We are a start-up that supplies observation robots to public aquariums and university pools. Our first customers want a free-swimming, shark-shaped robot fish with beating tail and broad side fins, and no tether.

1. Ten a year. The first two must be with customers within four months, and we expect to change details after each trial.
2. Parts and making: at most €7,000 each, with any tooling spread over the first ten.
3. At most 900 mm long, 800 mm across with the fins at rest, and 10 kg, so that one person can launch it.
4. It cruises with about one tail beat a second. It also creeps, reverses, turns and dives slowly near visitors' windows.
5. It can hold its nose at least 8° up or down without swimming.
6. Stroke peaks: 15 N sideways at the tail fin's rear edge, 6 N up or down at the outer edge of each side fin.
7. Fresh or chlorinated water, 10 to 30 °C, 3 m deep; IP68.
8. It drifts up when it stops. Staff can set it from slightly light to slightly heavy at the poolside without opening a dry space.
9. 0.7 h of swimming at an average of 80 W. Our chargers and spares are for 14.8 V. Charging must not need the dry space opened.
10. It carries 0.5 kg of a customer's instruments in the dry, on four M3 screws on a 32 mm square.
11. One camera looks ahead. Another watches the pool floor and stays steady while the head sways. Recordings are collected without opening the robot.
12. On a leak, a low battery or lost commands it comes up by itself.
13. Our workshop turns, mills, bends sheet, bonds and assembles electronics. Suppliers nearby offer plastic and metal printing, laser cutting, casting, moulding, thermoforming, composite lay-up, rubber parts and circuit boards.

**Design reasoning**

I start with energy, because the battery sets the width of the body. 80 W for 0.7 h is 56 Wh. Four 21700 cells in series give 14.8 V × 5 Ah = 74 Wh, so a run uses 76% of the pack. With its protection board and foam the pack is 80 × 44 × 46 mm. It fits a body 158 mm across, with room for circuit boards on both sides.

**Fins that can also go backward**

Cruising is the tail's job. Creeping, reversing and diving are not, so the side fins have to make a wave of their own. One motor and a crankshaft per side would save four motors, but the lag between the fin's parts would be fixed, and the whole fin could not be offset to dive or roll. I use three independent rays per side, with a silicone membrane between them. The lag sets the direction of travel, and an offset steers.

Span is limited by torque before it is limited by the 800 mm. The ray hinges lie 90 mm from the centre plane. A fin that reached 400 mm would put 6 N on a lever of 310 mm, or 1.9 N m. A standard submersible servo runs at 1.8 N m and stalls at 5.4. A ray may have to hold its offset through a long dive, so here the peak itself should stay below 1.8. I stop the membrane at 359 mm from the centre, which gives 6 × 0.269 = 1.6 N m. The rays are 4 mm pultruded carbon rods. Where the longest leaves its holder the bending moment is 6 × 237 = 1,420 N mm, and 1,420 / 6.28 mm³ = 226 MPa, which is low for that material.

The membrane is 1 mm sheet. When neighbouring rays are out of step it has to get longer. At the end of an outer sleeve, 130.5 mm from the hinge, a lag of 26° turns the 144 mm between rays into 155.5. The outer sleeves are therefore flat tubes that slide 12 mm across their rods, so the membrane isn't stretched up to that lag.

The tail has two joints 106 mm apart, so that the fin can lag behind the tail body. A fin 156 mm long behind the second joint gives 15 × 0.156 = 2.3 N m there and 15 × 0.262 = 3.9 N m at the root. A standard servo serves the tip. At the root it would work at 72% of stall, so a large one goes there, with 3 N m running and 9 at stall. Both peaks exceed the running torque, but for a sine-shaped stroke the effective values are 1.7 and 2.8 N m, which are below it by only 8 and 7%, so the servos' heating over a full run has to be measured. A swing of ±30° once a second peaks at 30 × 2π = 188°/s, and the servos do 310, presumably without load. At the peak torques, 43% of stall, about 175 would be left, enough for ±27° if torque and speed peak together.

**Keeping water out of the dry part**

Motors inside the hull would need eight shafts or rods through it, each with a moving seal. I put submersible servos outside: six in flooded pockets in the flanks and two in a flooded tail. The water cools them, and no turning shaft passes the hull. Each ray servo sits in a milled aluminium housing whose foot closes the hole in the pocket's floor with one O-ring. The lead passes through a gland. Every driven fork is screwed to the servo's horn on one side and runs in an acetal bush on a steel pin on the other, so the spline isn't bent. Two hollow dowels locate each servo. Their seats and the pin's thread are cut in one set-up, which keeps the two in line.

The hull has six pockets, two hatch seats, a keel well and inner guides. A mould for it would need many loose cores, and both its cost and its lead time would fall on ten robots. A length of plastic pipe would be cheap, but every pocket would be a bonded joint. I have the hull printed from nylon powder, PA12, with 4 mm walls. Details can then change between units. The price is a surface that can't seal as printed: each O-ring face is built up with epoxy and milled.

Two hatches in the back give access to the battery and the plugs. The front opening is 84 × 76 mm and passes the pack. The hatch rings are 3 mm cord in grooves 2.4 deep, a squeeze of 20%.

The floor camera looks 55° down and pans ±60°. Small flat windows would cut into that view, so the whole head is clear acrylic, turned from bar. It slides over an aluminium collar with two soft O-rings. A gap of 2.3 mm for 3 mm cord squeezes them 23%. Six screws hold it on the wet side of the rings, and two slots in the collar take a blade to ease it off. The second camera looks ahead through a clear tube that reaches the snout's tip. The snout itself is flooded.

**Weight, lift and level**

From the outline I first estimated 7.3 kg. Added up piece by piece, with cables and paint, it comes to about 8.3 kg, against an estimated 8.37 litres displaced. About 2 kg of that is steel ballast: 4 × 145 g + 4 × 330 g + 5 × 29 g. I accept the dead weight, because it levels the robot and makes room for the payload. One 330 g plate and the five 29 g shims come out, 475 g in all, and 500 g of instruments go in.

Buoyancy is set outside, in a flooded well under the centre of buoyancy, so the pitch stays as it is. One stainless shim weighs 43 g in water. With two fitted the robot is 1% light, with four about neutral, with six 1% heavy.

For pitch I considered a piston that takes in water, but it would bring back a moving seal. Instead a small stepper with a Tr5 × 1 screw moves a brass weight on a rail. The moving 0.48 kg travels 50 mm each way. With the centre of mass an estimated 15 mm below the centre of buoyancy, the tangent is 0.48 × 50 / (8.3 × 15) = 0.19, or 11°. The screw locks itself, so holding a pitch takes no power.

**Wiring and order of assembly**

If all eight fin and tail servos stall they take 7 × 3.1 + 5.5 = 27.2 A, with 1.3 A for the electronics 28.5 A, under the 30 A main fuse. Each also has a resettable fuse. The tail's six cores leave the rear hatch through a potted fitting, loop over the gap and enter the top of the tail 21 mm behind its hinge. They end in two sealed plugs. A sealed button and a charge socket sit on the front hatch. A small computer records both cameras and sends the files by Wi-Fi when the dorsal fin, which holds the aerials, is in the air.

Collar and bulkhead are bonded into the hull first. The trim unit goes in through the collar and the ray drives into the flanks. Cameras, tray and boards then slide in as one rack, followed by battery, ballast and head. The tail is built on the bulkhead, each pin before its horn screws. Hatches, fairings and membranes follow. A valve on the shoulder lets each robot be vacuum-tested before it gets wet.

**Against the brief**

- Ten a year, first two in four months: not yet scheduled; the suppliers' lead times have to be asked first. None of the pieces made for it needs a mould of its own.
- €7,000: not costed. Printed nylon, cut sheet and catalogue servos serve it, but quotes must settle it before release.
- Size: met, 792 mm long with the tail straight and 718 across.
- Mass: met by calculation, 8.3 kg.
- Tail beat: the servos have the speed on paper, 188 of 310°/s, but under load perhaps only for ±27°. The beat under water load, creeping, reversing, turning and diving: to be tested.
- 8° of pitch: 11° calculated, to be tested.
- Stroke peaks: met on servo torque, at the tail only as peaks and not as a steady load. The bonds of rays and membranes are to be tested.
- 3 m, IP68, chlorinated water, 10 to 30 °C: to be tested.
- Drifting up and poolside setting: to be confirmed in water; the range is 2% light to 1% heavy, and it drifts up only with three shims or fewer.
- 0.7 h at 80 W: met, with 56 of 74 Wh. 14.8 V: met. Charging with the dry space closed: met, only the socket's cap comes off.
- Payload: the mounting is met, with four M3 nuts on a 32 mm square. How level the robot floats with 0.5 kg there is to be tested. Centred there, it leaves the nose light, and levelling takes about 20 of the trim weight's 50 mm; the 30 mm left forward give only about 7° nose down if the centre of mass stays as low, so the 8° must be tested with the payload in too.
- Cameras: both views and sealed collection provided; steadiness to be tested.
- Coming up by itself: to be tested. On a leak, low voltage or two seconds without commands the weight runs aft and the robot swims up. Set heavy, or with over 90 g of water inside, it stays up only while it swims; the low-voltage limit must leave charge for that.

Some weak spots remain. Only the controller limits the travel of rays and tail, and it must keep neighbouring rays within 45°. Hard stops aren't in the model yet and must be added. A jam at the root servo's full 9 N m would bring the sheet fork there to about its yield before the stall cut-out acts, so its 3 mm sheet must become 4 mm, which takes 44% off the twisting stress. With six keel shims the stack stands slightly proud of the belly. Live pictures stop when the dorsal fin goes under.

design.py (build123d, millimetres) builds the pieces and their assembly, and ends with product, the parts list, where each made piece names the folder of its shop programs. Its other words: bodies: what moves as one, the first standing still; joins: how the copies of a body hold; joints: a tree, each at 0 in the pose drawn; stops: copies that meet at the end of a range; couples: gears, screws, belts and cables; cables: drawn only; order: each copy with the way it comes from, and how far; show: about six seconds of the product at work; stands: false if it is held, hung or bolted down; slings: cloth or cord fast to two bodies; yearly: how many are made in a year; spec: the ratings, loads, sizes and flows of such a product; drives: what moves each axis; tools: tool points with their payload; balances: it walks, flies, swims or balances; tolerances: datums, sizes and fits that matter, by piece. Part 1 of 4:

FILE: design.py
import functools
import math

from build123d import *


# Stations x run aft from the snout's tip; heights z count from the axis of head and collar.
LIFT = 83  # that axis above the floor
X, Y, Z = Vector(1, 0, 0), Vector(0, 1, 0), Vector(0, 0, 1)
SIDES = (-1, 1)  # left, right
PRINT_PLAY = 0.3  # round a piece that drops into a printed recess
GLUE_GAP = 0.2
LEAD_IN, BORE_LEAD = 0.5, 0.3
CLEAR = {2: 2.4, 2.5: 2.9, 3: 3.4, 4: 4.5, 5: 5.5}  # clearance holes, ISO 273 medium
PITCH = {2: 0.4, 2.5: 0.45, 3: 0.5, 4: 0.7, 5: 0.8, 8: 1.25}  # coarse threads, ISO 261
PRINTED_CLEAR = 3.6  # for M3 in sintered pieces, ISO 273 coarse
INSERT_D, INSERT_L, INSERT_HOLE = 4, 5, 6.5  # M3 heat-set insert and its blind hole
HEAD_ROOM = 6.4  # counterbore for an M3 head
TAPPING_D, TAPPING_PILOT = 2.2, 1.8
CORD, GROOVE_W, GROOVE_DEEP = 3, 4, 2.4  # O-rings of head and hatches; the hatches' milled grooves squeeze them 20%
PORT_D, PORT_CORD, PORT_RING_ROOM, PORT_RING_DEEP = 10, 2, 5.4, 1.5  # M10 x 1 ports and the milled recess of their O-ring

# Snout and clear head
SNOUT_L, SNOUT_TIP_R, SNOUT_WALL = 92, 17, 4
SNOUT_SKIN = [(19.5, 2), (21, 9), (22.5, 20), (28, 33), (35.5, 52), (42.5, 73), (48.6, SNOUT_L)]  # radius, station
SNOUT_NOTCH = [(62, 8), (66, 14), (95, 23), (95, 0), (66, 3)]  # the mouth on each side: station, height
SNOUT_VENT_D, SNOUT_VENT_X = 4, 48  # the snout floods and drains
SNOUT_SEAM, SNOUT_RIB, SNOUT_RIB_ANGLE = 16, 3.6, 38  # a seam behind the blunt tip; a rib over each side of the mouth
SEAM_W, SEAM_DEEP = 1, 0.6
NOSE_X, NOSE_D, NOSE_BORE, NOSE_WINDOW, NOSE_SPIGOT, NOSE_PLAY = 1, 28, 21, 4, 25, 0.5  # a clear tube brings the bow camera to the snout's tip
HEAD_X, HEAD_L, HEAD_TIP_R, HEAD_ANGLE, HEAD_CONE_L, HEAD_BAND_Z, HEAD_FLOOR = 58, 130, 33.5, 20, 70, 110, 6
HULL_R, HEAD_BORE_R = 79, 73
HEAD_SLOPE = math.tan(math.radians(HEAD_ANGLE))
HEAD_OUTSIDE = [(HEAD_TIP_R - 1, 0), (HEAD_TIP_R + HEAD_SLOPE, 1), (HEAD_TIP_R + HEAD_CONE_L * HEAD_SLOPE, HEAD_CONE_L, 200), (HULL_R, HEAD_BAND_Z, 20), (HULL_R, HEAD_L)]
HEAD_MOUTH_R, HEAD_MOUTH_L, HEAD_RAMP = 73.8, 8.2, 3.2  # wider than the O-rings, which so pass the screw holes untouched and meet a ramp of 14 degrees
HEAD_INSIDE = [(HEAD_MOUTH_R + LEAD_IN, HEAD_L), (HEAD_MOUTH_R, HEAD_L - 1), (HEAD_MOUTH_R, HEAD_L - HEAD_MOUTH_L), (HEAD_BORE_R, HEAD_L - HEAD_MOUTH_L - HEAD_RAMP),
               (HEAD_BORE_R, HEAD_BAND_Z - 5), (55.5, HEAD_CONE_L, 200), (31.5, HEAD_FLOOR, 2)]
HEAD_SCREWS, HEAD_SCREW_X, HEAD_WASHER = 6, 181, (3.2, 7, 0.5)  # nylon washers keep the screws off the acrylic

# Head collar
COLLAR_X, COLLAR_L, COLLAR_FLANGE, COLLAR_BORE_R, COLLAR_REAR_R = 164, 38, 4, 65, 74
COLLAR_SPIGOT_R, COLLAR_SPIGOT_L = HEAD_BORE_R - 0.1, HEAD_X + HEAD_L - COLLAR_X
COLLAR_STEP_R, COLLAR_STEP_Z = HEAD_MOUTH_R - 0.1, COLLAR_SPIGOT_L - HEAD_MOUTH_L + 0.4
COLLAR_GROOVES, COLLAR_GROOVE_R = (2.5, 8.5), HEAD_BORE_R - 2.3  # front wall of each groove; root radius, for a static seal's 23% squeeze on rings of 50 Shore A
PRY_SLOT, PRY_DEEP, PRY_R, PRY_ANGLES = (20, 10), 2, 79.5, (90, 180)  # a blade turned in these slots eases the head off
COLLAR_SCREW_R, COLLAR_SCREW_ANGLES, COLLAR_TAP, COLLAR_RADIAL_TAP = 67.8, (-90, 0, 90), 6.5, 6.2
PEG_D, PEG_L, COLLAR_PEG_R = 3, 3, 69.5  # printed pegs clock collar and bulkhead

# Hull: station, half width, belly, back
HULL_X, HULL_END, HULL_WALL = COLLAR_X + COLLAR_SPIGOT_L + COLLAR_FLANGE, 500, 4
HULL_ROWS = [(HULL_X, HULL_R, -HULL_R, HULL_R), (204, HULL_R, -HULL_R, 80), (240, HULL_R, -HULL_R, 85), (280, HULL_R, -HULL_R, 91), (330, HULL_R, -HULL_R, 94),
             (380, HULL_R, -HULL_R, 93), (420, 77, -78, 89), (450, 73, -76, 80), (475, 65, -72, 67), (490, 58, -67, 54), (HULL_END, 51, -61, 41)]
HULL_SEAM, TAIL_Z = 336, -10
PORT_X, PORT_ANGLE, PORT_SEAT_R, PORT_SPOT, PORT_WALL, PORT_L = 213, 33, 76.5, 20, 6, 13  # the depth sensor's port on the left shoulder
SENSOR_HEAD, VALVE_HEAD, PORT_FLATS, PORT_NUT_ROOM = (18, 6), (18, 8), 16, 23
BULKHEAD_X, BULKHEAD_D, BULKHEAD_T, BULKHEAD_PEG_R, BULKHEAD_LEDGE = 477, 80, 18, 35.5, 9  # solid, since it also weighs the stern down
TAIL_MOUNT, TAIL_MOUNT_TAP = 40, 8.5  # four M4 on a square

# The red and the yellow field of the back are service hatches: middle of the sealing face, its slope, length, width, screws along a side, half pitch of the screws at an end, the way to the dorsal fin
FRONT_HATCH = dict(at=(264, 0, 52), slope=0, length=116, width=108, along=4, across=18, to_fin=1)
REAR_HATCH = dict(at=(439, 0, 48.5), slope=14, length=104, width=90, along=3, across=15, to_fin=-1)
HATCH_CORNER, SEAL_CORNER, HATCH_SCREW_IN, HATCH_GROOVE_IN, HATCH_RIM, HATCH_LEDGE, HATCH_FLOOR = 10, 22, 5, 11.5, 16, 9, 4
HATCH_LAP, HATCH_NOTCH = 10, (16, 18, 5)  # two ears reach past the dorsal fin's foot, so a hatch lifts with the fin on and fits one way only; the notch's depth, width and corner
HATCH_SOCKET, FRONT_SOCKET_AT, REAR_SOCKET_AT = (10, 17, 8), (-28, 0, 24), (-22, 0, 24)  # each hatch unplugs from the rack at a socket on its inside
BUTTON_AT, BUTTON_D, BUTTON_HEAD, BUTTON_PANEL, BUTTON_L = (257, 0, 90), 12, (19, 3), 8, 18
CHARGE_AT, CHARGE_HEAD, CHARGE_L = (282, 0, 92), (17, 7), 16
PENETRATOR_AT, PENETRATOR_HEAD, PENETRATOR_NOSE, PENETRATOR_L, PENETRATOR_PANEL = (449, 0, 75), (19, 4), (9.5, 8, 16), 16, 8
PENETRATOR_FLATS, PENETRATOR_CORNER = 17, 3.5  # a pocket of the hatch, with corners of this radius, holds the flats while the nut is tightened
TAIL_CABLE_D, SLEEVE_D, PENETRATOR_BORE = 5, 6.5, 6.8
SLOT_W, SLOT_DEEP = 1.5, 1.2  # screwdriver slots

# Dorsal fin and tail fin: height, leading edge, trailing edge, thickness
DORSAL_ROWS = [(88, 317, 400, 32), (94, 317, 400, 27), (99, 319, 400, 21.5), (106, 323, 400, 19.5), (122, 333, 399, 18), (140, 344, 397, 14.5), (155, 353, 396, 11.5),
               (170, 361, 396, 9.5), (186, 369, 398, 7.5), (200, 376, 400, 6), (213, 382, 404, 4.5), (227, 386, 409, 3)]
DORSAL_NICK = [(380, 222), (390, 223), (393, 221.5), (410, 226.5), (410, 235), (380, 235)]
DORSAL_FLANGE, DORSAL_FLANGE_X, DORSAL_FLANGE_T = (48, 58), 361, 2  # the fin's foot lies on the back, with a screw on each side
DORSAL_SCREWS, DORSAL_BOSS, DORSAL_SEAT, DORSAL_BOSS_H = 44, 9, 88, 5  # each screw draws a boss of the fin onto a flat seat in the back
TONGUE_X, TONGUE_L, TONGUE_T, TONGUE_TOP, AERIAL_PITCH, AERIAL_BORE = 365, 34, 9, 122, 18, 4  # the tongue carries the fin, and two aerials above the waterline
TONGUE_PAD, TONGUE_PAD_Z = (64, 70), 85  # the back is thicker under the tongue
FIN_EDGE = 0.8  # half thickness at the fins' edges
FIN_ROWS = [(-73, 108, 122, 2.5), (-69, 95, 129, 3.5), (-60, 82, 132, 4.5), (-47, 64, 132, 6), (-35, 47, 126, 7), (-20, 38, 121, 8), (0, 36, 120, 8.5),
            (18, 44, 121, 8), (34, 69, 129, 6.5), (45, 80, 137, 5.5), (55, 92, 145, 4.5), (63, 108, 151, 3.5), (68, 136, 156, 2.5)]
STEM_ROWS = [(27, 12, -29, 29), (42, 11, -30, 25), (62, 8, -27, 21), (82, 5, -18, 14), (98, 2, -6, 6)]  # from the joint's axis
STEM_SCREWS = 28

# Standard submersible servo, with the 25-tooth spline of 5.9 mm and an M3 horn screw
SERVO_L, SERVO_W, SERVO_EARS, SERVO_EAR_T, SERVO_HOLES, SERVO_HOLE_D = 40.4, 20, 54.5, 2.5, (49.5, 10), 4.4
SERVO_UP, SERVO_DOWN, SERVO_AXIS, SERVO_COLLAR, SERVO_SPLINE, SERVO_TEETH = 10, 26.7, 10.1, (13, 1.6), (5.9, 3.8), 25
SERVO_MID, SERVO_SHOULDER = SERVO_AXIS - SERVO_L / 2, SERVO_UP + SERVO_COLLAR[1]
SERVO_TOP, SERVO_LEAD_Z, HORN_GAP, SERVO_PLAY, EAR_TAP = SERVO_SHOULDER + SERVO_SPLINE[1], -20, 0.5, 0.5, 9
SERVO_SCREWS = [(SERVO_MID + a * SERVO_HOLES[0] / 2, b * SERVO_HOLES[1] / 2) for a in SIDES for b in SIDES]
SERVO_LEAD_D = 3
REAM_STOCK, REAM_ROOM = 0.2, 0.5  # a reamed blind hole is drilled this much smaller and deeper
EAR_SLEEVE, EAR_SEAT, SLEEVED_EARS = (3.1, 4.33, 4.8), (4.3, 2.5), (0, 3)  # two sleeves in opposite ear holes put each servo's shaft within 0.04 of its idler pin's axis
HORN_D, HORN_T, HORN_TOP, HORN_PCD = 20, 3, 17, 14
SERVO_BAY, SERVO_FLOOR = (SERVO_AXIS - SERVO_L - SERVO_PLAY, SERVO_AXIS + SERVO_PLAY), -SERVO_DOWN - 0.6

# Large submersible servo, with the 18-tooth spline of 7.6 mm and an M3 horn screw
ROOT_L, ROOT_W, ROOT_EARS, ROOT_HOLES = 65, 30, 81, (73, 14)
ROOT_UP, ROOT_DOWN, ROOT_AXIS, ROOT_COLLAR, ROOT_SPLINE, ROOT_TEETH = 15.5, 33, 15, (18, 2), (7.6, 4), 18
ROOT_SHOULDER, ROOT_HORN_D, ROOT_HORN_TOP, ROOT_HORN_PCD = ROOT_UP + ROOT_COLLAR[1], 28, 23, 20
ROOT_SCREWS = [(ROOT_AXIS - ROOT_L / 2 + a * ROOT_HOLES[0] / 2, b * ROOT_HOLES[1] / 2) for a in SIDES for b in SIDES]

# Each ray and tail joint: a fork is screwed to the servo's horn, and its other arm runs on a pin
FORK_T, FORK_GAP, FORK_HORN_HOLE = 3, 52, 6.4
BUSH = (6, 8, 4, 12, 1)  # bore, housing, length, flange, its thickness
BUSH_OVERSIZE = 0.04  # bushes are sold larger than their H7 housing
FORK_PLAY = 0.6  # on each side of the bush; the horn alone sets the height
PIN_PLAY = 0.15  # 0.1 of it is left once the acetal bush is pressed in and soaked
PIN_D, PIN_L, PIN_HEAD, PIN_THREAD = BUSH[0] - PIN_PLAY, BUSH[2] + 2 * FORK_PLAY, (10, 2.5), (4, 6)
IDLER_Z = HORN_TOP - FORK_GAP  # the inner face of that arm, from the servo's ears
PIN_SEAT, POST_END = IDLER_Z + BUSH[4] + FORK_PLAY, 18.5

# Ray drives lie in flooded pockets of the flanks: z along the servo's axis from its ears, x outward
RAY_STATIONS, RAY_WAYS, RAY_Y, RAY_Z, RAY_OFFSET, RAY_RANGE = (208, 352, 496), (-1, -1, 1), 90, -20, 21.5, 45  # ways: fore or aft from each servo to its ray
FOOT_X, FOOT_T, FOOT_SIZE, FOOT_CORNER, FOOT_SCREWS = -41.5, 5, (-PIN_SEAT, 34), 4, (24, 27)
FOOT_RING, FOOT_GROOVE = (18, 2), (2.7, 1.5)  # O-ring round the lead's hole; width and depth of its groove
POCKET_END, POCKET_FLOOR, POCKET_HOLE = 11, 8.5, 16  # gland and plug pass through the hole
GLAND_THREAD, GLAND_FLATS, GLAND_H, LEAD_CHANNEL = (8, 6), 11, 15, (5, 24)
CONNECTOR_HUB, CONNECTOR_T, CONNECTOR_ARM, CONNECTOR_WEB, CONNECTOR_L, CONNECTOR_NOSE, CONNECTOR_FILLET = 20, 10, 4, (22, 26), 32, 9, 3.5
RAY_D, RAY_SOCKET, OUTER_RAY_L, MIDDLE_RAY_L = 4, 18, 125, 235
RAY_ROOT, RAY_LENGTHS = CONNECTOR_L - RAY_SOCKET, (OUTER_RAY_L, MIDDLE_RAY_L, OUTER_RAY_L)
TIP_D, TIP_L, TIP_SOCKET = 6.8, 10, 8

# Membranes: station, distance from the centre plane, corner radius. They lie flat and level, as at rest
MEMBRANE = [(189, 123, 3), (173, 174, 80), (203, 281, 45), (246, 300, 60), (292, 299, 45), (321, 346, 40), (356, 362, 25), (398, 337, 30),
            (412, 299, 35), (494, 260, 150), (536, 204, 70), (537, 123, 24)]
MEMBRANE_T = 1
# Two panels butt on the middle ray. Each is bonded along two clear sleeves; the outer one is flat, hugs its ray and slides across it when pulled, which gives room for 26 degrees of lag
SLEEVE_H, SLEEVE_W, SLEEVE_WALL, SLEEVE_SLACK, SLEEVE_START, SLEEVE_END_PLAY = 7, 12, 1.6, 12, CONNECTOR_L + 0.5, 0.5
SLEEVE_LENGTHS = [RAY_ROOT + length - TIP_SOCKET - SLEEVE_START - SLEEVE_END_PLAY for length in RAY_LENGTHS]

# Tail: x from the root joint, z from the tail's axis
TAIL_X, TAIL_LINK, TAIL_RANGE, FIN_POSE = 530, 106, 42, -10
FAIRING_ROWS = [(-24, 19, -43, 43), (-18, 30, -50, 50), (-10, 38, -54, 54), (2, 42, -57, 55), (30, 40, -56, 51), (70, 34, -52, 45), (106, 26, -43, 38), (120, 21, -38, 35), (129, 17, -35, 33)]
FAIRING_WALL, FAIRING_SEAM, FAIRING_WINDOW, FAIRING_NOTCH, FAIRING_BOSS, FAIRING_FLOOR = 2.5, 0.1, (-2, 37), (114, 30, 100, 25), 10, 3
FAIRING_CABLE_X, FAIRING_PEGS, FAIRING_SCREWS = 21, [(60, 39), (60, -44)], [(30, -30), (63, -14)]
FAIRING_VENT_D, FAIRING_VENT_X = 5, 2  # the air leaves the flooded tail at its crown
FAIRING_PEG_HOLE, FAIRING_PEG_SLOT = PEG_D + PRINT_PLAY, 4.5  # the lower peg locates the halves; the upper one lies in a slot, which takes up the scatter of their distance
FORK_BEND, FIN_FORK_W, HULL_FORK_W, EAR_Z = 3, 22, 28, FORK_GAP / 2 - HORN_TOP
HULL_FORK_GAP, HULL_FORK_WEB = 2 * (EAR_Z + ROOT_HORN_TOP), (52, 50)
HULL_FORK_REACH, FIN_FORK_REACH = TAIL_X - BULKHEAD_X - BULKHEAD_T, STEM_ROWS[0][0]  # axis to the web's outer face
FRAME_W, FRAME_ENDS, FRAME_SIDE_TAP = 22, (-23.5, TAIL_LINK + POST_END), 6.5
FRAME_BAYS = [(-ROOT_AXIS - SERVO_PLAY, ROOT_L - ROOT_AXIS + SERVO_PLAY, EAR_Z - ROOT_DOWN - 0.3), (TAIL_LINK + SERVO_BAY[0], TAIL_LINK + SERVO_BAY[1], EAR_Z + SERVO_FLOOR)]  # from, to, floor
FRAME_LOWS = [BUSH[4] + FORK_PLAY - gap / 2 for gap in (HULL_FORK_GAP, FORK_GAP)]  # the pins' seats
FRAME_KEEL, FRAME_STEP = (22, 38, -36), 70  # a lug for the fairings' front screws: from, to, underside
FRAME_EAR_SCREWS = [(-u, y) for u, y in ROOT_SCREWS] + [(TAIL_LINK + u, y) for u, y in SERVO_SCREWS]
SPLICE, SPLICE_AT = (16, 14, 12), (63, 1)  # the tail cable's Y joint is screwed to the frame
PLUG_THREAD, PLUG_BODY, PLUG_ELBOW, PLUG_Z, PLUG_XS = (8, 5), (10, 12), (7, 10, 8), -9, (-28, -14)  # M8 x 1 sockets in the sides of root and tip servo

# Ballast and trim unit
RIB_X, RIB_T, RIB_HOLE, LIMBER, BALLAST_TOP, BALLAST_R, BALLAST_SCREWS = 300, 5, 6.5, (7, -66), -37, COLLAR_BORE_R - 0.5, [(-24, -48), (24, -48)]
BALLAST_ROD_L, BALLAST_ROD_END, BALLAST_NOTCH = 170, 312, (39, -42.5)  # the notches pass under the front drives' pockets
BALLAST_POST, BOW_PLATE_TOP, BOW_PLATE_NOTCH = (14, 50), -11, 32  # two posts hold the stack forward; the tall plates pass under the camera mount and round the camera
BALLAST_T, BALLAST_COUNT, BOW_PLATE_COUNT, SHIM_T, SHIM_COUNT = 10, 4, 4, 2, 5  # all slide out through the collar
# A shim weighs 29 g, a plate 145 and a bow plate 330. This stack levels the robot, and its rods take 10 mm more.
KEEL_X, KEEL_Z, KEEL_SHIM, KEEL_CORNER, KEEL_T, KEEL_COUNT = 311, -71, (120, 52), 6, 1, 2  # a flooded well in the belly, under the centre of buoyancy
KEEL_SCREWS, KEEL_HOLE, KEEL_BOSS = (80, 42), 12.5, (9, 15)  # the blind holes take the same screws for one to six shims
# The keel sets the buoyancy from outside, and leaves the pitch alone. A keel shim weighs 43 g in water: the robot is 2% light with none, 1% as drawn, neutral with four, 1% heavy with six.
TRIM_X, TRIM_T, TRIM_BEND, TRIM_W, TRIM_BASE_Z, TRIM_Z, TRIM_TRAVEL = RIB_X + RIB_T, 3, 3, 30, -63, -22, 50
TRIM_WINGS, TRIM_TOP, TRIM_END_TOP, TRIM_FOOT_SCREWS, TRIM_FOOT_HOLE = (64, -56, -39), -4, -13, [(431, -10), (431, 10)], 4
WEIGHT_L, WEIGHT_W, WEIGHT_H, WEIGHT_FLOOR, WEIGHT_BORE = 46, 28, 47, 17.5, 6
TRIM_MID = TRIM_X + TRIM_T + TRIM_TRAVEL + WEIGHT_L / 2
TRIM_END = TRIM_MID + TRIM_TRAVEL + WEIGHT_L / 2
RAIL_L, RAIL_W, RAIL_H, RAIL_PITCH, RAIL_HOLES, RAIL_SINK = 130, 9, 6.5, 20, 7, 3.5  # miniature rail, size 9
CARRIAGE, CARRIAGE_H, CARRIAGE_HOLES = (28.9, 20, 8), 10, (10, 15)
STEPPER_S, STEPPER_L, STEPPER_HOLES, STEPPER_PILOT, STEPPER_TAP, STEPPER_HEAD_ROOM = 28, 32, 23, 22, 4, 6  # NEMA 11
MOTOR_PLATE_SCREWS, MOTOR_PLATE_EAR, MOTOR_PLATE_HOLE = 39, 4.5, 4  # the wide holes let the lead screw be set in line with its nut
LEAD_D, LEAD_PITCH, LEAD_L = 5, 1, 160
NUT_FLANGE, NUT_BARREL, NUT_PCD, NUT_RECESS, NUT_TAP = (20, 3), (8, 7), 14, 6, 6.5
END_BUSH = (5, 9, 5, 13, 2)
MAGNET, MAGNET_AT = (6, 3), (-13, 20)  # along the weight, above its underside
HOME_SWITCH, HOME_SWITCH_AT = (13, 6, 8), (-18.5, -33)
CLINCH = {3: (6.3, 1.5, 4.2), 5: (8.7, 2, 6.4)}  # self-clinching nuts: body, its height, hole
PROBE, PROBE_SPOTS = (24, 12, 2), [(217, -73, 0), (469, -68, 11)]  # a leak probe where the bilge water runs in a dive, and one where it runs in a climb: station, height, slope
RUNNER_ARCH = (5, 209, -70)  # lets that water through the ballast's runners: radius, station, height

# Electronics rack
TRAY_X, TRAY_END, TRAY_T, TRAY_HALF, TRAY_TAPER, TRAY_TOP = COLLAR_X + 1, 471, 2, 54, (420, 42), 5
TRAY_SCREWS, TRAY_GUIDES, GUIDE_L, GUIDE_GRIP, GUIDE_PLAY = [(172, -40), (172, 40)], (312, 405), 10, 3, 0.6
BATTERY, BATTERY_X, STRAP_W, STRAP_T = (80, 44, 46), FRONT_HATCH["at"][0], 16, 1.5  # 21700 cells two by two, their protection board at one end and 3 mm of foam on top; it lifts out through the front hatch
STRAP_XS = (BATTERY_X - 18, BATTERY_X + 18)
OUTLET, OUTLET_AT = (10, 8, 8), (33, -17)  # the pack's lead leaves its top here, and runs through an in-line fuse holder to an XT60 socket; both are taped to the pack
HOLDER, HOLDER_AT, HOLDER_POCKET = (12, 22, 16), (OUTLET_AT[0], 5), 4
FUSE, FUSE_BLADE, FUSE_PITCH, FUSE_GRIP = (3.8, 11, 9), (0.8, 2.8, 7.5), 8.1, 0.04  # mini blade fuse, ISO 8820-3
XT60, XT60_NOSE, XT60_LENGTHS, XT60_AT = (15.6, 8.2), (13.6, 6.2, 7.5), (13, 20.5), (0, 3.5)  # section; the socket's nose; socket and plug, from the face where they meet to their wires
PAYLOAD_X, PAYLOAD_SCREWS, PAYLOAD_STRAP = 198, (32, 32), 52  # four M3 nuts and two strap slots
BOARD_T, STANDOFF_H, BOARD_HOLE, BOARD_CORNER = 1.6, 6, 3.2, 2
# Every socket that is plugged in the hull lies under a hatch. The power board's are plugged on the bench; its XT60 and XT30 lie flat and face forward, to pass under the hatch's ledge.
XT60_AXIS, XT30_AXIS = 4.2, 2.6  # above the board
WIRE_HOLE, WIRE_PITCH = 2.15, 6  # a servo board's supply lead is soldered in
SERVO_BOARD = dict(size=(80, 27), at=(BATTERY_X, 40.5), holes=[(-36, 0), (0, 0), (36, 0)],
                   sockets=dict(servo1=(-25, -8), servo2=(-11, -8), servo3=(11, -8), servo4=(25, -8), supply=(-20, 8.5), signals=(18, 8.5)))
POWER_BOARD = dict(size=(56, 96), at=(366, 0), holes=[(x, y) for x in (-24, 24) for y in (-43, 43)],
                   sockets=dict(battery=(-8, 0), left=(-8, -31), right=(-8, 31), hatch=(22, 29), logic=(22, -20)))
CONTROL_BOARD = dict(size=(70, 76), at=(434, 0), holes=[(x, y) for x in (-31, 31) for y in (-34, 34)],
                     sockets=dict(logic=(-30, -18), radio=(-23, 0), head=(-30, 19), left=(-15, -33), right=(-15, 33), stepper=(17, -25), home=(3, -25), bow=(-7, 26), stern=(3, 25), depth=(18, 25), payload=(16, 33)))
RADIO, AERIAL = (14, 28, 5), (3.5, 32)  # under the back, its stub aerial in the dorsal fin's tongue
IMU, IMU_Z = (20, 16, 4), 48
VIDEO, VIDEO_SINK, VIDEO_HOLES, VIDEO_Z, VIDEO_BOSS = 40, (26, 26, 6), 34, 40, (5.5, 4)  # the cameras' computer stands behind the mount's post

# Camera mount
MOUNT_T, MOUNT_R, MOUNT_BAR, MOUNT_POST, MOUNT_WINDOW = 3, 70.5, 18, 44, (24, 12, 31)
PAN_X, PAN_Z, PAN_RANGE = 122, 24, 60
ARM_T, ARM_W, GUSSET_L, SHELF = 8, 20, 12, (14, 20, 8)
ARM_Z = PAN_Z - SERVO_EAR_T - ARM_T  # the pan servo drops in from above, shaft first, so its lead never passes the arm
PAN_L, PAN_W, PAN_EARS, PAN_HOLES, PAN_UP, PAN_DOWN, PAN_AXIS = 22.8, 12.2, 32.3, 27.8, 6.8, 15.9, 6.1  # micro servo
PAN_COLLAR, PAN_SPLINE, PAN_TEETH, PAN_HORN, PAN_HORN_TOP = (11.6, 4), (4.8, 3), 21, (19, 1.5), 15
PAN_MID = PAN_AXIS - PAN_L / 2
CRADLE_W, CRADLE_TILT, CRADLE_FACE = 28, 55, (10, -23)  # middle of the floor camera's seat, from the horn; its whole field of view clears the snout
CAMERA, CAMERA_LENS, CAMERA_SCREWS = (28, 3), (14, 19), 22
BOW_CAMERA, BOW_CAMERA_X = (19, 75), NOSE_X + NOSE_WINDOW + 1.5
CLAMP_X, CLAMP_L, CLAMP_D, CLAMP_PLAY, CLAMP_SLIT, CLAMP_LUG, CLAMP_SCREW_Z, BOOM_W = 74, 14, 25, 0.1, 1.5, (9, 8), -15, 10


def frame(at, z, x=None):
    return Location(Plane(origin=at, z_dir=z, x_dir=x))


def polygon(points, plane=Plane.XZ):
    """A closed outline; a third number rounds that corner."""
    with BuildSketch(plane) as outline:
        Polygon(*[p[:2] for p in points], align=None)
        for p in points:
            if len(p) > 2:
                fillet(outline.vertices().sort_by_distance((*p[:2], 0))[0], p[2])
    return outline.sketch


def rounded(size, corner, *planes, grow=0):
    with BuildSketch(*planes) as outline:
        RectangleRounded(size[0] + 2 * grow, size[1] + 2 * grow, corner + grow)
    return outline.sketch


def discs(d, spots, *planes):
    with BuildSketch(*planes) as outline:
        with Locations(*spots):
            Circle(d / 2)
    return outline.sketch


def grid(pitch, middle=(0, 0)):
    return [(middle[0] + a * pitch[0] / 2, middle[1] + b * pitch[1] / 2) for a in SIDES for b in SIDES]


def polar(r, angle):
    return r * math.cos(math.radians(angle)), r * math.sin(math.radians(angle))


def smooth(rows, count):
    """Rows at even steps, on curves that pass through the given ones and never overshoot them."""
    steps = [math.hypot(b[0] - a[0], max(abs(v - u) for u, v in zip(a[1:], b[1:]))) for a, b in zip(rows, rows[1:])]
    rates = [[(v - u) / h for u, v in zip(a, b)] for a, b, h in zip(rows, rows[1:], steps)]
    slopes = [rates[0], *([2 * p * q / (p + q) if p * q > 0 else 0 for p, q in zip(a, b)] for a, b in zip(rates, rates[1:])), rates[-1]]
    out = []
    for i in range(count):
        s, k = i * sum(steps) / (count - 1), 0
        while k < len(steps) - 1 and s > steps[k]:
            s, k = s - steps[k], k + 1
        t, h = s / steps[k], steps[k]
        out.append([(1 + 2 * t) * (1 - t) ** 2 * a + t * (1 - t) ** 2 * h * p + t * t * (3 - 2 * t) * b + t * t * (t - 1) * h * q
                    for a, b, p, q in zip(rows[k], rows[k + 1], slopes[k], slopes[k + 1])])
    return out


def ovals(rows, wall=0, count=16):
    """Upright ellipses across x through rows (station, half width, belly, back), or those one wall inside them."""
    rows, faces = smooth(rows, count), []
    for k, (x, half, low, high) in enumerate(rows):
        a, b = rows[max(k - 1, 0)], rows[min(k + 1, count - 1)]
        inset = [wall * math.hypot(1, (b[i] - a[i]) / (b[0] - a[0])) for i in (1, 2, 3)]
        half, low, high = half - inset[0], low + inset[1], high - inset[2]
        with BuildSketch(Plane((x, 0, (low + high) / 2), x_dir=-Z, z_dir=X)) as oval:
            Ellipse(max((high - low) / 2, half + 0.001), half)
        faces.append(oval.sketch)
    return faces


def foils(rows, count):
    """Level fin sections through rows (height, leading edge, trailing edge, thickness)."""
    faces = []
    for z, lead, trail, thick in smooth(rows, count):
        a, b, middle = lead + FIN_EDGE, trail - FIN_EDGE, (lead + trail) / 2
        with BuildSketch(Plane.XY.offset(z)) as foil:
            with BuildLine():
                ThreePointArc((a, -FIN_EDGE), (middle, -thick / 2), (b, -FIN_EDGE))
                ThreePointArc((b, -FIN_EDGE), (trail, 0), (b, FIN_EDGE))
                ThreePointArc((b, FIN_EDGE), (middle, thick / 2), (a, FIN_EDGE))
                ThreePointArc((a, FIN_EDGE), (lead, 0), (a, -FIN_EDGE))
            make_face()
        faces.append(foil.sketch)
    return faces


UP = (Align.CENTER, Align.CENTER, Align.MIN)
DOWN = (Align.CENTER, Align.CENTER, Align.MAX)


# ---------------------------------------------------------------- head

def make_snout():
    seat = lambda x: (HEAD_TIP_R + GLUE_GAP + (x - HEAD_X) * HEAD_SLOPE, x)
    room = [(r - SNOUT_WALL, x) for r, x in SNOUT_SKIN if SNOUT_WALL < x < HEAD_X][::-1]
    with BuildPart() as snout:
        with BuildSketch(Plane.YX):
            with BuildLine():
                skin = Spline((SNOUT_TIP_R, 0), *SNOUT_SKIN)
                Polyline(SNOUT_SKIN[-1], seat(SNOUT_L), seat(HEAD_X), (HEAD_TIP_R - SNOUT_WALL, HEAD_X), *room[1:],
                         (NOSE_D / 2 + NOSE_PLAY, room[-1][1]), (NOSE_D / 2 + NOSE_PLAY, 0), (SNOUT_TIP_R, 0))
            make_face()
            with Locations(skin.find_intersection_points(Axis((0, SNOUT_SEAM, 0), X))[0]):
                Rectangle(2 * SEAM_DEEP, SEAM_W, mode=Mode.SUBTRACT)
        revolve(axis=Axis.X)
        for angle in (SNOUT_RIB_ANGLE, 180 - SNOUT_RIB_ANGLE):
            start, end = (Vector(x - 1, *polar(r - LEAD_IN, angle)) for r, x in SNOUT_SKIN[-2:])
            with Locations(frame(start, end - start)):
                Cone(SNOUT_RIB / 4, SNOUT_RIB / 2, (end - start).length, align=UP)
        extrude(polygon([(*p, 2) for p in SNOUT_NOTCH]), amount=HULL_R, both=True, mode=Mode.SUBTRACT)
        extrude(discs(SNOUT_VENT_D, [(SNOUT_VENT_X, 0)]), amount=HULL_R, both=True, mode=Mode.SUBTRACT)
    return snout.part


HEAD_SCREW_WAYS = [Vector(*polar(1, 360 / HEAD_SCREWS * k), 0) for k in range(HEAD_SCREWS)]
PORT_HOLE, PORT_RECESS = PORT_D + 0.2, PORT_D + PORT_RING_ROOM
NOSE_L, NOSE_HOLE = HEAD_X - NOSE_X, NOSE_SPIGOT + 0.1
NOSE_OUTSIDE = [(NOSE_SPIGOT / 2 - BORE_LEAD, NOSE_L + HEAD_FLOOR), (NOSE_SPIGOT / 2, NOSE_L + HEAD_FLOOR - BORE_LEAD), (NOSE_SPIGOT / 2, NOSE_L), (NOSE_D / 2, NOSE_L),
                (NOSE_D / 2, LEAD_IN), (NOSE_D / 2 - LEAD_IN, 0)]
NOSE_INSIDE = [(NOSE_BORE / 2 + 1, NOSE_L + HEAD_FLOOR), (NOSE_BORE / 2, NOSE_L + HEAD_FLOOR - 3), (NOSE_BORE / 2, NOSE_WINDOW)]


def make_nose_tube():
    with BuildPart() as tube:
        revolve(polygon([*NOSE_OUTSIDE, (0, 0), (0, NOSE_WINDOW), *NOSE_INSIDE[::-1]]))
    return tube.part


def make_clear_head():
    with BuildPart() as head:
        revolve(polygon([(0, 0), *HEAD_OUTSIDE, *HEAD_INSIDE, (0, HEAD_FLOOR)]))
        Cylinder(NOSE_HOLE / 2, HEAD_FLOOR, align=UP, mode=Mode.SUBTRACT)
        with Locations(*[frame(way * HULL_R + Z * (HEAD_SCREW_X - HEAD_X), way) for way in HEAD_SCREW_WAYS]):
            Hole(CLEAR[3] / 2, HULL_R - COLLAR_BORE_R)
    return head.part


COLLAR_FRONT = [(COLLAR_SPIGOT_R - 0.6, 0), (COLLAR_SPIGOT_R, 1.5), (COLLAR_SPIGOT_R, COLLAR_STEP_Z - HEAD_RAMP), (COLLAR_STEP_R, COLLAR_STEP_Z),
                (COLLAR_STEP_R, COLLAR_SPIGOT_L), (HULL_R, COLLAR_SPIGOT_L), (HULL_R, COLLAR_SPIGOT_L + COLLAR_FLANGE)]
COLLAR_REAR = [(COLLAR_REAR_R, COLLAR_SPIGOT_L + COLLAR_FLANGE), (COLLAR_REAR_R, COLLAR_L - 1), (COLLAR_REAR_R - 0.6, COLLAR_L)]
COLLAR_BORE = [(COLLAR_BORE_R, COLLAR_L), (COLLAR_BORE_R, LEAD_IN), (COLLAR_BORE_R + LEAD_IN, 0)]
COLLAR_SCREWS = [polar(COLLAR_SCREW_R, a) for a in COLLAR_SCREW_ANGLES]


def make_head_collar():
    with BuildPart() as collar:
        revolve(polygon(COLLAR_FRONT + COLLAR_REAR + COLLAR_BORE))
        for z in COLLAR_GROOVES:
            revolve(polygon([(COLLAR_GROOVE_R, z), (HULL_R, z), (HULL_R, z + GROOVE_W), (COLLAR_GROOVE_R, z + GROOVE_W)]), mode=Mode.SUBTRACT)
        with Locations(*[frame(way * COLLAR_STEP_R + Z * (HEAD_SCREW_X - COLLAR_X), way) for way in HEAD_SCREW_WAYS]):
            Hole(3 / 2, COLLAR_RADIAL_TAP)  # blind, on the wet side of the O-rings
        extrude(discs(2.5, COLLAR_SCREWS), amount=COLLAR_TAP, mode=Mode.SUBTRACT)  # blind, on their dry side
        with Locations((COLLAR_PEG_R, 0, COLLAR_L)):
            Hole(PEG_D / 2, PEG_L + 1)
        with BuildSketch(Plane.XY.offset(COLLAR_SPIGOT_L)):
            with Locations(*[Rot(0, 0, angle) * Pos(PRY_R, 0) for angle in PRY_ANGLES]):
                SlotOverall(*PRY_SLOT, rotation=90)
        extrude(amount=PRY_DEEP, mode=Mode.SUBTRACT)
    return collar.part


def make_camera_mount():
    face = Plane.YZ.offset(COLLAR_X)
    nose = PAN_X - PAN_MID - PAN_EARS / 2 - 3
    with BuildPart() as mount:
        with BuildSketch(face):
            Rectangle(2 * MOUNT_R, MOUNT_BAR)
            Rectangle(MOUNT_POST, MOUNT_R, align=(Align.CENTER, Align.MIN))
            Circle(MOUNT_R, mode=Mode.INTERSECT)
            with Locations((0, MOUNT_WINDOW[2])):
                SlotOverall(*MOUNT_WINDOW[:2], mode=Mode.SUBTRACT)
            with Locations(*[(y, z) for z, y in COLLAR_SCREWS]):
                Circle(CLEAR[2.5] / 2, mode=Mode.SUBTRACT)
        extrude(amount=-MOUNT_T)
        extrude(polygon([(nose, -ARM_W / 2, 5), (COLLAR_X - MOUNT_T, -MOUNT_POST / 2), (COLLAR_X - MOUNT_T, MOUNT_POST / 2), (nose, ARM_W / 2, 5)], Plane.XY.offset(ARM_Z)), amount=ARM_T, dir=Z)
        for side in SIDES:  # gussets
            gusset = [(COLLAR_X - MOUNT_T, ARM_Z + 1), (COLLAR_X - MOUNT_T - GUSSET_L, ARM_Z + 1), (COLLAR_X - MOUNT_T, -MOUNT_BAR / 2 + 1)]
            extrude(polygon(gusset, Plane.XZ.offset(side * (MOUNT_WINDOW[0] / 2 + MOUNT_T))), amount=MOUNT_T / 2, both=True)
        with Locations((PAN_X - PAN_MID, 0, ARM_Z)):
            Box(PAN_L + 2 * PRINT_PLAY, PAN_W + 2 * PRINT_PLAY, ARM_T, align=UP, mode=Mode.SUBTRACT)
            with GridLocations(PAN_HOLES, 0, 2, 1):
                Cylinder(TAPPING_PILOT / 2, ARM_T, align=UP, mode=Mode.SUBTRACT)
        front, rear, top = CLAMP_X - CLAMP_L / 2, CLAMP_X + CLAMP_L / 2, CLAMP_D / 2  # a boom carries the bow camera in a slit collar
        extrude(polygon([(front, top - 2), (rear, top - 2), (nose, ARM_Z), (nose + 2, ARM_Z), (nose + 2, ARM_Z + ARM_T), (nose, ARM_Z + ARM_T), (front, top + 2)]), amount=BOOM_W / 2, both=True)
        extrude(discs(CLAMP_D, [(0, 0)], Plane.YZ.offset(front)), amount=CLAMP_L)
        with Locations((CLAMP_X, 0, CLAMP_SCREW_Z)):
            Box(CLAMP_L, *CLAMP_LUG)
        extrude(discs(BOW_CAMERA[0] + CLAMP_PLAY, [(0, 0)], Plane.YZ.offset(front)), amount=CLAMP_L, mode=Mode.SUBTRACT)
        with Locations((CLAMP_X, 0, 0)):
            Box(CLAMP_L, CLAMP_SLIT, CLAMP_D, align=DOWN, mode=Mode.SUBTRACT)
        for d, side in ((CLEAR[2], -1), (TAPPING_PILOT, 1)):
            extrude(discs(d, [(CLAMP_X, CLAMP_SCREW_Z)], Plane.XZ), amount=CLAMP_LUG[0], dir=Y * side, mode=Mode.SUBTRACT)
        with Locations(*[(COLLAR_X + SHELF[0] / 2, y, TRAY_TOP - TRAY_T) for _, y in TRAY_SCREWS]):
            Box(*SHELF, align=DOWN)
        with Locations(*[(*p, TRAY_TOP - TRAY_T) for p in TRAY_SCREWS]):
            Hole(INSERT_D / 2, INSERT_HOLE)
        extrude(discs(VIDEO_BOSS[0], grid((VIDEO_HOLES, VIDEO_HOLES), (0, VIDEO_Z)), face), amount=VIDEO_BOSS[1])
        extrude(discs(TAPPING_PILOT, grid((VIDEO_HOLES, VIDEO_HOLES), (0, VIDEO_Z)), face.offset(VIDEO_BOSS[1])), amount=-VIDEO_BOSS[1] - MOUNT_T, mode=Mode.SUBTRACT)
    return mount.part


CAMERA_SEAT = frame((CRADLE_FACE[0], 0, CRADLE_FACE[1]), -X * math.cos(math.radians(CRADLE_TILT)) - Z * math.sin(math.radians(CRADLE_TILT)), Y)


def make_camera_cradle():
    (x, z), (dz, dx) = CRADLE_FACE, polar(CAMERA[0] / 2, CRADLE_TILT)
    with BuildPart() as cradle:
        extrude(polygon([(-6, 0, 1), (x + dx + 2, 0, 3), (x + dx + 2, z - dz, 1), (x + dx, z - dz), (x - dx, z + dz), (-6, z + dz + 4)]), amount=CRADLE_W / 2, both=True)
        Hole(2.5)  # the driver reaches the horn's screw
        with GridLocations(0, PAN_HORN[0], 1, 2):
            Hole(TAPPING_PILOT / 2, 7)
        with Locations(CAMERA_SEAT):
            with GridLocations(CAMERA_SCREWS, 0, 2, 1):
                Hole(TAPPING_PILOT / 2, 8)
    return cradle.part


# ---------------------------------------------------------------- hull

def hatch_plane(hatch):
    rise, run = polar(1, hatch["slope"])[::-1]
    return Plane(hatch["at"], x_dir=(run, 0, -rise), z_dir=(rise, 0, run))


def hatch_outline(hatch, grow=0, height=0):
    """The sealed rectangle, and at the dorsal fin's end two ears with a notch between them."""
    half, side, corner, (deep, wide, inner) = hatch["length"] / 2 + grow, hatch["width"] / 2 + grow, HATCH_CORNER + grow, HATCH_NOTCH
    edge = [(-half, side, corner), (half + HATCH_LAP, side, corner), (half + HATCH_LAP, wide / 2 - grow, corner), (half + HATCH_LAP - deep, wide / 2 - grow, inner - grow)]
    points = [(hatch["to_fin"] * u, v, r) for u, v, r in [(u, -v, r) for u, v, r in edge] + edge[::-1]]
    return polygon(points[::hatch["to_fin"]], hatch_plane(hatch).offset(height))


def seal_line(hatch, inset, height=0):
    """A line that far inside the sealed rectangle: the O-ring's, or the opening's."""
    return rounded((hatch["length"], hatch["width"]), SEAL_CORNER, hatch_plane(hatch).offset(height), grow=-inset)


def hatch_screws(hatch):
    length, width, count = hatch["length"], hatch["width"], hatch["along"]
    sides = [((length - 2 * SEAL_CORNER) * (k / (count - 1) - 0.5), s * (width / 2 - HATCH_SCREW_IN)) for k in range(count) for s in SIDES]
    return sides + grid((length - 2 * HATCH_SCREW_IN, 2 * hatch["across"]))


DRIVES = [(side, station, to_ray) for side in SIDES for station, to_ray in zip(RAY_STATIONS, RAY_WAYS)]
DRIVE_FRAMES = [frame((station - to_ray * RAY_OFFSET, side * RAY_Y, RAY_Z), X * to_ray, Y * side) for side, station, to_ray in DRIVES]
FOOT = Plane((FOOT_X, 0, PIN_SEAT / 2), x_dir=Z, z_dir=X)  # a ray housing's sealing face, looking outward
SEATS = [Plane(place * FOOT.location) for place in DRIVE_FRAMES]
POCKET_SIZE, POCKET_MID, LEAD_SPOT = (FOOT_SIZE[0] + POCKET_END, FOOT_SIZE[1]), POCKET_END / 2, (SERVO_LEAD_Z - PIN_SEAT / 2, 0)
POCKETS = [Plane(seat.location * Pos(POCKET_MID, 0)) for seat in SEATS]
PORTS = [frame(X * PORT_X + way * PORT_SEAT_R, way, X) for way in (Vector(0, *polar(1, 90 - side * (90 - PORT_ANGLE))) for side in SIDES)]
DORSAL_SPOTS, AERIAL_SPOTS = [(TONGUE_X, s * DORSAL_SCREWS / 2) for s in SIDES], [(TONGUE_X + s * AERIAL_PITCH / 2, 0) for s in SIDES]
DORSAL_PLANE, KEEL_PLANE = Plane.XY.offset(DORSAL_SEAT), Plane((KEEL_X, 0, KEEL_Z), x_dir=X, z_dir=-Z)
PROBE_SEATS = [Pos(x, 0, z) * Rot(0, -slope, 0) for x, z, slope in PROBE_SPOTS]
STERN = Plane((BULKHEAD_X, 0, TAIL_Z), x_dir=Z, z_dir=X)


@functools.cache
def hull_skin(wall=0):
    with BuildPart() as skin:
        loft(ovals(HULL_ROWS, wall))
    return skin.part


def hull_room():
    """The dry room: the skin one wall in, less all that stands into it"""
    with BuildPart() as runners:  # under the ballast
        with BuildSketch(Plane.YZ.offset(RIB_X + 1)):
            with Locations(*[(y, -HULL_R) for y, _ in BALLAST_SCREWS]):
                Rectangle(HULL_WALL, HULL_R)
            Circle(COLLAR_BORE_R, mode=Mode.SUBTRACT)
        extrude(amount=COLLAR_X - RIB_X)
        extrude(discs(2 * RUNNER_ARCH[0], [RUNNER_ARCH[1:]], Plane.XZ), amount=HULL_R, both=True, mode=Mode.SUBTRACT)
    with BuildPart() as room:
        add(hull_skin(HULL_WALL))
        split(bisect_by=Plane.YZ.offset(COLLAR_X + COLLAR_L), keep=Keep.TOP)
        split(bisect_by=Plane.YZ.offset(HULL_END - HULL_WALL), keep=Keep.BOTTOM)
        for hatch in (FRONT_HATCH, REAR_HATCH):
            extrude(hatch_outline(hatch, HULL_WALL + PRINT_PLAY, -HATCH_LEDGE), amount=HULL_R, mode=Mode.SUBTRACT)
        extrude(rounded(POCKET_SIZE, FOOT_CORNER, *(pocket.offset(-POCKET_FLOOR) for pocket in POCKETS), grow=HULL_WALL + PRINT_PLAY), amount=HULL_R, mode=Mode.SUBTRACT)
        with Locations(*[port * Pos(0, 0, -PORT_WALL) for port in PORTS]):
            Cylinder(PORT_NUT_ROOM / 2 + 1, PORT_L, align=UP, mode=Mode.SUBTRACT)
        extrude(discs(BULKHEAD_D + 2 * HULL_WALL, [(0, 0)], STERN.offset(-HULL_WALL)), amount=HULL_END - BULKHEAD_X + HULL_WALL, mode=Mode.SUBTRACT)
        with BuildSketch(Plane.YZ.offset(RIB_X)):  # the rib that carries ballast and trim unit
            with Locations((0, BALLAST_TOP)):
                Rectangle(2 * HULL_R, HULL_R, align=(Align.CENTER, Align.MAX))
            with Locations((0, LIMBER[1])):
                Circle(LIMBER[0], mode=Mode.SUBTRACT)  # bilge water passes to the leak probes
        extrude(amount=RIB_T, mode=Mode.SUBTRACT)
        with BuildSketch(Plane.YZ.offset(RIB_X)):
            with Locations(*BALLAST_SCREWS):
                Circle(BALLAST_POST[0] / 2)
                Rectangle(HULL_WALL, HULL_R, align=(Align.CENTER, Align.MAX))
        extrude(amount=-BALLAST_POST[1], mode=Mode.SUBTRACT)
        extrude(discs(RIB_HOLE, BALLAST_SCREWS, Plane.YZ.offset(RIB_X + RIB_T)), amount=-RIB_T - BALLAST_POST[1])
        add(runners.part, mode=Mode.SUBTRACT)
        extrude(rounded(KEEL_SHIM, KEEL_CORNER, KEEL_PLANE.offset(-HULL_WALL), grow=HULL_WALL + PRINT_PLAY), amount=HULL_R, mode=Mode.SUBTRACT)
        extrude(discs(KEEL_BOSS[0], grid(KEEL_SCREWS), KEEL_PLANE), amount=-KEEL_BOSS[1], mode=Mode.SUBTRACT)
        extrude(discs(DORSAL_BOSS + HULL_WALL, DORSAL_SPOTS, DORSAL_PLANE.offset(-INSERT_HOLE - HULL_WALL)), amount=HULL_R, mode=Mode.SUBTRACT)
        with Locations((TONGUE_X, 0, TONGUE_PAD_Z)):
            Box(*TONGUE_PAD, HULL_R, align=UP, mode=Mode.SUBTRACT)
        with Locations((TRIM_FOOT_SCREWS[0][0], 0, TRIM_BASE_Z - TRIM_T)):
            Box(12, TRIM_W, 20, align=DOWN, mode=Mode.SUBTRACT)
        with Locations(*PROBE_SEATS):
            Box(PROBE[0] + 2, PROBE[1] + 2, 10, align=DOWN, mode=Mode.SUBTRACT)
        with Locations(*[(x, side * (TRAY_HALF - GUIDE_GRIP + HULL_R / 4), TRAY_TOP - TRAY_T / 2) for x in TRAY_GUIDES for side in SIDES]):
            Box(GUIDE_L, HULL_R / 2, TRAY_T + 6, mode=Mode.SUBTRACT)  # blocks that guide the tray's edges
        high, low, half = TRAY_TOP + GUIDE_PLAY, TRAY_TOP - TRAY_T, GUIDE_L / 2
        for x in TRAY_GUIDES:
            slot = [(x - half, high + 1), (x - half + 3, high), (x + half, high), (x + half, low), (x - half + 3, low), (x - half, low - 1)]
            extrude(polygon(slot), amount=TRAY_HALF + GUIDE_PLAY, both=True)
    return room.part

def make_hull():
    with BuildPart() as hull:
        add(hull_skin())
        _, half, low, high = min(HULL_ROWS, key=lambda row: abs(row[0] - HULL_SEAM))
        with BuildSketch(Plane((HULL_SEAM, 0, (low + high) / 2), x_dir=-Z, z_dir=X)):  # the seam round the hull's middle
            Circle(high - low)
            Ellipse((high - low) / 2 - SEAM_DEEP, half - SEAM_DEEP, mode=Mode.SUBTRACT)
        extrude(amount=SEAM_W, mode=Mode.SUBTRACT)
        with Locations((TONGUE_X, 0, TONGUE_TOP)):
            Box(TONGUE_L, TONGUE_T, TONGUE_TOP - HULL_R, align=DOWN)
        chamfer(hull.edges().group_by(Axis.Z)[-1], 1)
        add(hull_room(), mode=Mode.SUBTRACT)
        extrude(discs(AERIAL_BORE, AERIAL_SPOTS, Plane.XY.offset(TONGUE_TOP - 3)), amount=HULL_R - TONGUE_TOP, mode=Mode.SUBTRACT)
        extrude(discs(DORSAL_BOSS + 2 * PRINT_PLAY, DORSAL_SPOTS, DORSAL_PLANE), amount=DORSAL_BOSS_H, mode=Mode.SUBTRACT)
        extrude(discs(INSERT_D, DORSAL_SPOTS, DORSAL_PLANE), amount=-INSERT_HOLE, mode=Mode.SUBTRACT)
        extrude(rounded(KEEL_SHIM, KEEL_CORNER, KEEL_PLANE, grow=PRINT_PLAY), amount=HULL_R, mode=Mode.SUBTRACT)
        extrude(discs(INSERT_D, grid(KEEL_SCREWS), KEEL_PLANE), amount=-KEEL_HOLE, mode=Mode.SUBTRACT)
        socket = [(0, HULL_X - 1), (COLLAR_REAR_R + GLUE_GAP + 2 * LEAD_IN, HULL_X - LEAD_IN), (COLLAR_REAR_R + GLUE_GAP, HULL_X + LEAD_IN),
                  (COLLAR_REAR_R + GLUE_GAP, COLLAR_X + COLLAR_L + GLUE_GAP), (0, COLLAR_X + COLLAR_L + GLUE_GAP)]
        revolve(polygon(socket, Plane.YX), Axis.X, mode=Mode.SUBTRACT)
        extrude(discs(PEG_D - 2 * GLUE_GAP, [(0, COLLAR_PEG_R)], Plane.YZ.offset(COLLAR_X + COLLAR_L + 1)), amount=-PEG_L - 1)
        with Locations(STERN):
            Cylinder(BULKHEAD_D / 2 + GLUE_GAP, HULL_END - BULKHEAD_X + 1, align=UP, mode=Mode.SUBTRACT)
            Cylinder(BULKHEAD_D / 2 - BULKHEAD_LEDGE, 2 * HULL_WALL + 2, mode=Mode.SUBTRACT)
            with Locations((0, 0, HULL_END - BULKHEAD_X)):
                Cone(BULKHEAD_D / 2, BULKHEAD_D / 2 + 4, 4, mode=Mode.SUBTRACT)
            with Locations((-BULKHEAD_PEG_R, 0)):
                Cylinder(PEG_D / 2 - GLUE_GAP, PEG_L, align=UP)
        for hatch in (FRONT_HATCH, REAR_HATCH):
            extrude(hatch_outline(hatch, PRINT_PLAY), amount=HULL_R, mode=Mode.SUBTRACT)
            extrude(seal_line(hatch, HATCH_RIM), amount=-HATCH_LEDGE - 1, mode=Mode.SUBTRACT)
            extrude(discs(INSERT_D, hatch_screws(hatch), hatch_plane(hatch)), amount=-INSERT_HOLE, mode=Mode.SUBTRACT)
        extrude(rounded(POCKET_SIZE, FOOT_CORNER, *POCKETS, grow=PRINT_PLAY), amount=HULL_R, mode=Mode.SUBTRACT)
        extrude(discs(POCKET_HOLE, [LEAD_SPOT], *SEATS), amount=-POCKET_FLOOR - 1, mode=Mode.SUBTRACT)
        extrude(discs(INSERT_D, grid(FOOT_SCREWS), *SEATS), amount=-INSERT_HOLE, mode=Mode.SUBTRACT)
        with Locations(*PORTS):
            Cylinder(PORT_SPOT / 2, PORT_L, align=UP, mode=Mode.SUBTRACT)
            CounterBoreHole(PORT_HOLE / 2, PORT_RECESS / 2, PORT_RING_DEEP, PORT_WALL + 1)
            with Locations((0, 0, -PORT_WALL)):
                Cylinder(PORT_NUT_ROOM / 2, PORT_L, align=DOWN, mode=Mode.SUBTRACT)
        with Locations(*[(*p, TRIM_BASE_Z - TRIM_T) for p in TRIM_FOOT_SCREWS]):
            Hole(INSERT_D / 2, INSERT_HOLE)
    return hull.part


def hatch_shell(hatch, socket_at):
    with BuildPart() as room:
        extrude(seal_line(hatch, HATCH_RIM, -1), amount=HULL_R)
        add(hull_skin(HULL_WALL), mode=Mode.INTERSECT)
        with Locations(hatch_plane(hatch).location * Pos(*socket_at)):
            Box(HATCH_SOCKET[0] + 2, HATCH_SOCKET[1] + 2, HULL_R, align=UP, mode=Mode.SUBTRACT)
    with BuildPart() as shell:
        extrude(hatch_outline(hatch), amount=HULL_R)
        chamfer(shell.faces().sort_by(Axis((0, 0, 0), hatch_plane(hatch).z_dir))[0].edges(), LEAD_IN)
        add(hull_skin(), mode=Mode.INTERSECT)
        add(room.part, mode=Mode.SUBTRACT)
        extrude(seal_line(hatch, HATCH_GROOVE_IN - GROOVE_W / 2) - seal_line(hatch, HATCH_GROOVE_IN + GROOVE_W / 2), amount=GROOVE_DEEP, mode=Mode.SUBTRACT)
        extrude(discs(PRINTED_CLEAR, hatch_screws(hatch), hatch_plane(hatch)), amount=HATCH_FLOOR, mode=Mode.SUBTRACT)
        extrude(discs(HEAD_ROOM, hatch_screws(hatch), hatch_plane(hatch).offset(HATCH_FLOOR)), amount=HULL_R, mode=Mode.SUBTRACT)
    return shell.part


FRONT_FITTINGS = [(BUTTON_AT, BUTTON_D), (CHARGE_AT, PORT_D)]


def make_front_hatch():
    with BuildPart() as hatch:
        add(hatch_shell(FRONT_HATCH, FRONT_SOCKET_AT))
        for at, d in FRONT_FITTINGS:
            with Locations(at):
                Cylinder(d / 2 + 5, BUTTON_PANEL, align=DOWN)
                CounterBoreHole(d / 2 + 0.1, (d + PORT_RING_ROOM) / 2, PORT_RING_DEEP, BUTTON_PANEL + 1)
    return hatch.part


PENETRATOR_SEAT = frame(PENETRATOR_AT, hatch_plane(REAR_HATCH).z_dir, Y)


def penetrator_pocket():
    with BuildSketch(Plane(PENETRATOR_SEAT)) as outline:
        Circle(PENETRATOR_HEAD[0] / 2 + PRINT_PLAY)
        Rectangle(PENETRATOR_FLATS + 2 * PRINT_PLAY, 2 * PENETRATOR_HEAD[0], mode=Mode.INTERSECT)
        fillet(outline.vertices().filter_by(lambda v: abs(v.X) > 1 and abs(v.Y) > 1), PENETRATOR_CORNER)
    return outline.sketch


def make_rear_hatch():
    with BuildPart() as boss:
        with Locations(PENETRATOR_SEAT):
            Cylinder(PENETRATOR_HEAD[0] / 2 + HULL_WALL, 2 * PENETRATOR_PANEL)
        add(hull_skin(HULL_WALL / 2), mode=Mode.INTERSECT)
    with BuildPart() as hatch:
        add(hatch_shell(REAR_HATCH, REAR_SOCKET_AT))
        add(boss.part)
        extrude(penetrator_pocket(), amount=PENETRATOR_L, mode=Mode.SUBTRACT)
        with Locations(PENETRATOR_SEAT):
            Cylinder(PORT_RECESS / 2, PORT_RING_DEEP, align=DOWN, mode=Mode.SUBTRACT)
            Cylinder(PORT_HOLE / 2, PENETRATOR_PANEL + 1, align=DOWN, mode=Mode.SUBTRACT)
    return hatch.part


def threaded_stem(d, pitch, length):
    """The outline of a stem that points down from a shoulder at z = 0, with its thread's chamfer; radius, height."""
    return [(d / 2 - 0.7 * pitch, -length), (d / 2, 0.7 * pitch - length), (d / 2, 0)]


def relief(d, top=0):
    """The groove in which a thread runs out under a shoulder: radius, lower and upper end."""
    return d / 2 - 0.75 * PITCH[d], top - round(2 * PITCH[d], 1), top


def relief_section(d, top=0):
    r, low, high = relief(d, top)
    return polygon([(r, low), (d / 2, low), (d / 2, high), (r, high)])


def slotted_head(head):
    return [(head[0] / 2, 0), (head[0] / 2, head[1] - LEAD_IN), (head[0] / 2 - LEAD_IN, head[1])]


PENETRATOR_TOP = [*slotted_head(PENETRATOR_HEAD), (PENETRATOR_NOSE[0] / 2, PENETRATOR_HEAD[1]), (PENETRATOR_NOSE[1] / 2 + LEAD_IN / 2, PENETRATOR_HEAD[1] + PENETRATOR_NOSE[2])]


def make_penetrator():
    with BuildPart() as body:
        revolve(polygon([(PENETRATOR_BORE / 2, -PENETRATOR_L), *threaded_stem(PORT_D, 1, PENETRATOR_L), *PENETRATOR_TOP, (PENETRATOR_BORE / 2, PENETRATOR_TOP[-1][1])]))
        Box(PENETRATOR_FLATS, 2 * PENETRATOR_FLATS, 4 * PENETRATOR_L, mode=Mode.INTERSECT)
    return body.part


def make_bulkhead():
    with BuildPart() as bulkhead:
        Cylinder(BULKHEAD_D / 2, BULKHEAD_T, align=UP)
        chamfer(bulkhead.edges().filter_by(GeomType.CIRCLE), LEAD_IN)
        extrude(discs(PEG_D, [(-BULKHEAD_PEG_R, 0)]), amount=PEG_L + 1, mode=Mode.SUBTRACT)
        with Locations(*[(*p, BULKHEAD_T) for p in grid((TAIL_MOUNT, TAIL_MOUNT))]):
            Hole(4 / 2, TAIL_MOUNT_TAP)
    return bulkhead.part


def make_dorsal_fin():
    with BuildPart() as flange:
        with BuildSketch(Plane.XY.offset(HULL_R)):
            with Locations((DORSAL_FLANGE_X, 0)):
                Ellipse(DORSAL_FLANGE[0] / 2, DORSAL_FLANGE[1] / 2)
        extrude(amount=TONGUE_TOP - HULL_R)
        with Locations((0, 0, PRINT_PLAY + DORSAL_FLANGE_T)):
            add(hull_skin(), mode=Mode.INTERSECT)
    with BuildPart() as fin:
        loft(foils(DORSAL_ROWS, 24))
        add(flange.part)
        extrude(polygon(DORSAL_NICK), amount=TONGUE_T, both=True, mode=Mode.SUBTRACT)
        with Locations((0, 0, PRINT_PLAY)):
            add(hull_skin(), mode=Mode.SUBTRACT)
        with Locations((TONGUE_X, 0, TONGUE_TOP + PRINT_PLAY)):
            Box(TONGUE_L + 2 * PRINT_PLAY, TONGUE_T + 2 * PRINT_PLAY, TONGUE_TOP - HULL_R, align=DOWN, mode=Mode.SUBTRACT)
        extrude(discs(DORSAL_BOSS, DORSAL_SPOTS, DORSAL_PLANE), amount=DORSAL_BOSS_H)
        extrude(discs(PRINTED_CLEAR, DORSAL_SPOTS, DORSAL_PLANE), amount=DORSAL_BOSS_H, mode=Mode.SUBTRACT)
        extrude(discs(HEAD_ROOM, DORSAL_SPOTS, DORSAL_PLANE.offset(DORSAL_BOSS_H)), amount=DORSAL_BOSS_H, mode=Mode.SUBTRACT)
    return fin.part


# ---------------------------------------------------------------- ray drives

HORN_SPOTS, ROOT_HORN_SPOTS = ([polar(pcd / 2, 45 + 90 * k) for k in range(4)] for pcd in (HORN_PCD, ROOT_HORN_PCD))
CHANNEL_SPOT = (SERVO_BAY[0] - 1, 0)
SLEEVE_SPOTS = [SERVO_SCREWS[k] for k in SLEEVED_EARS]
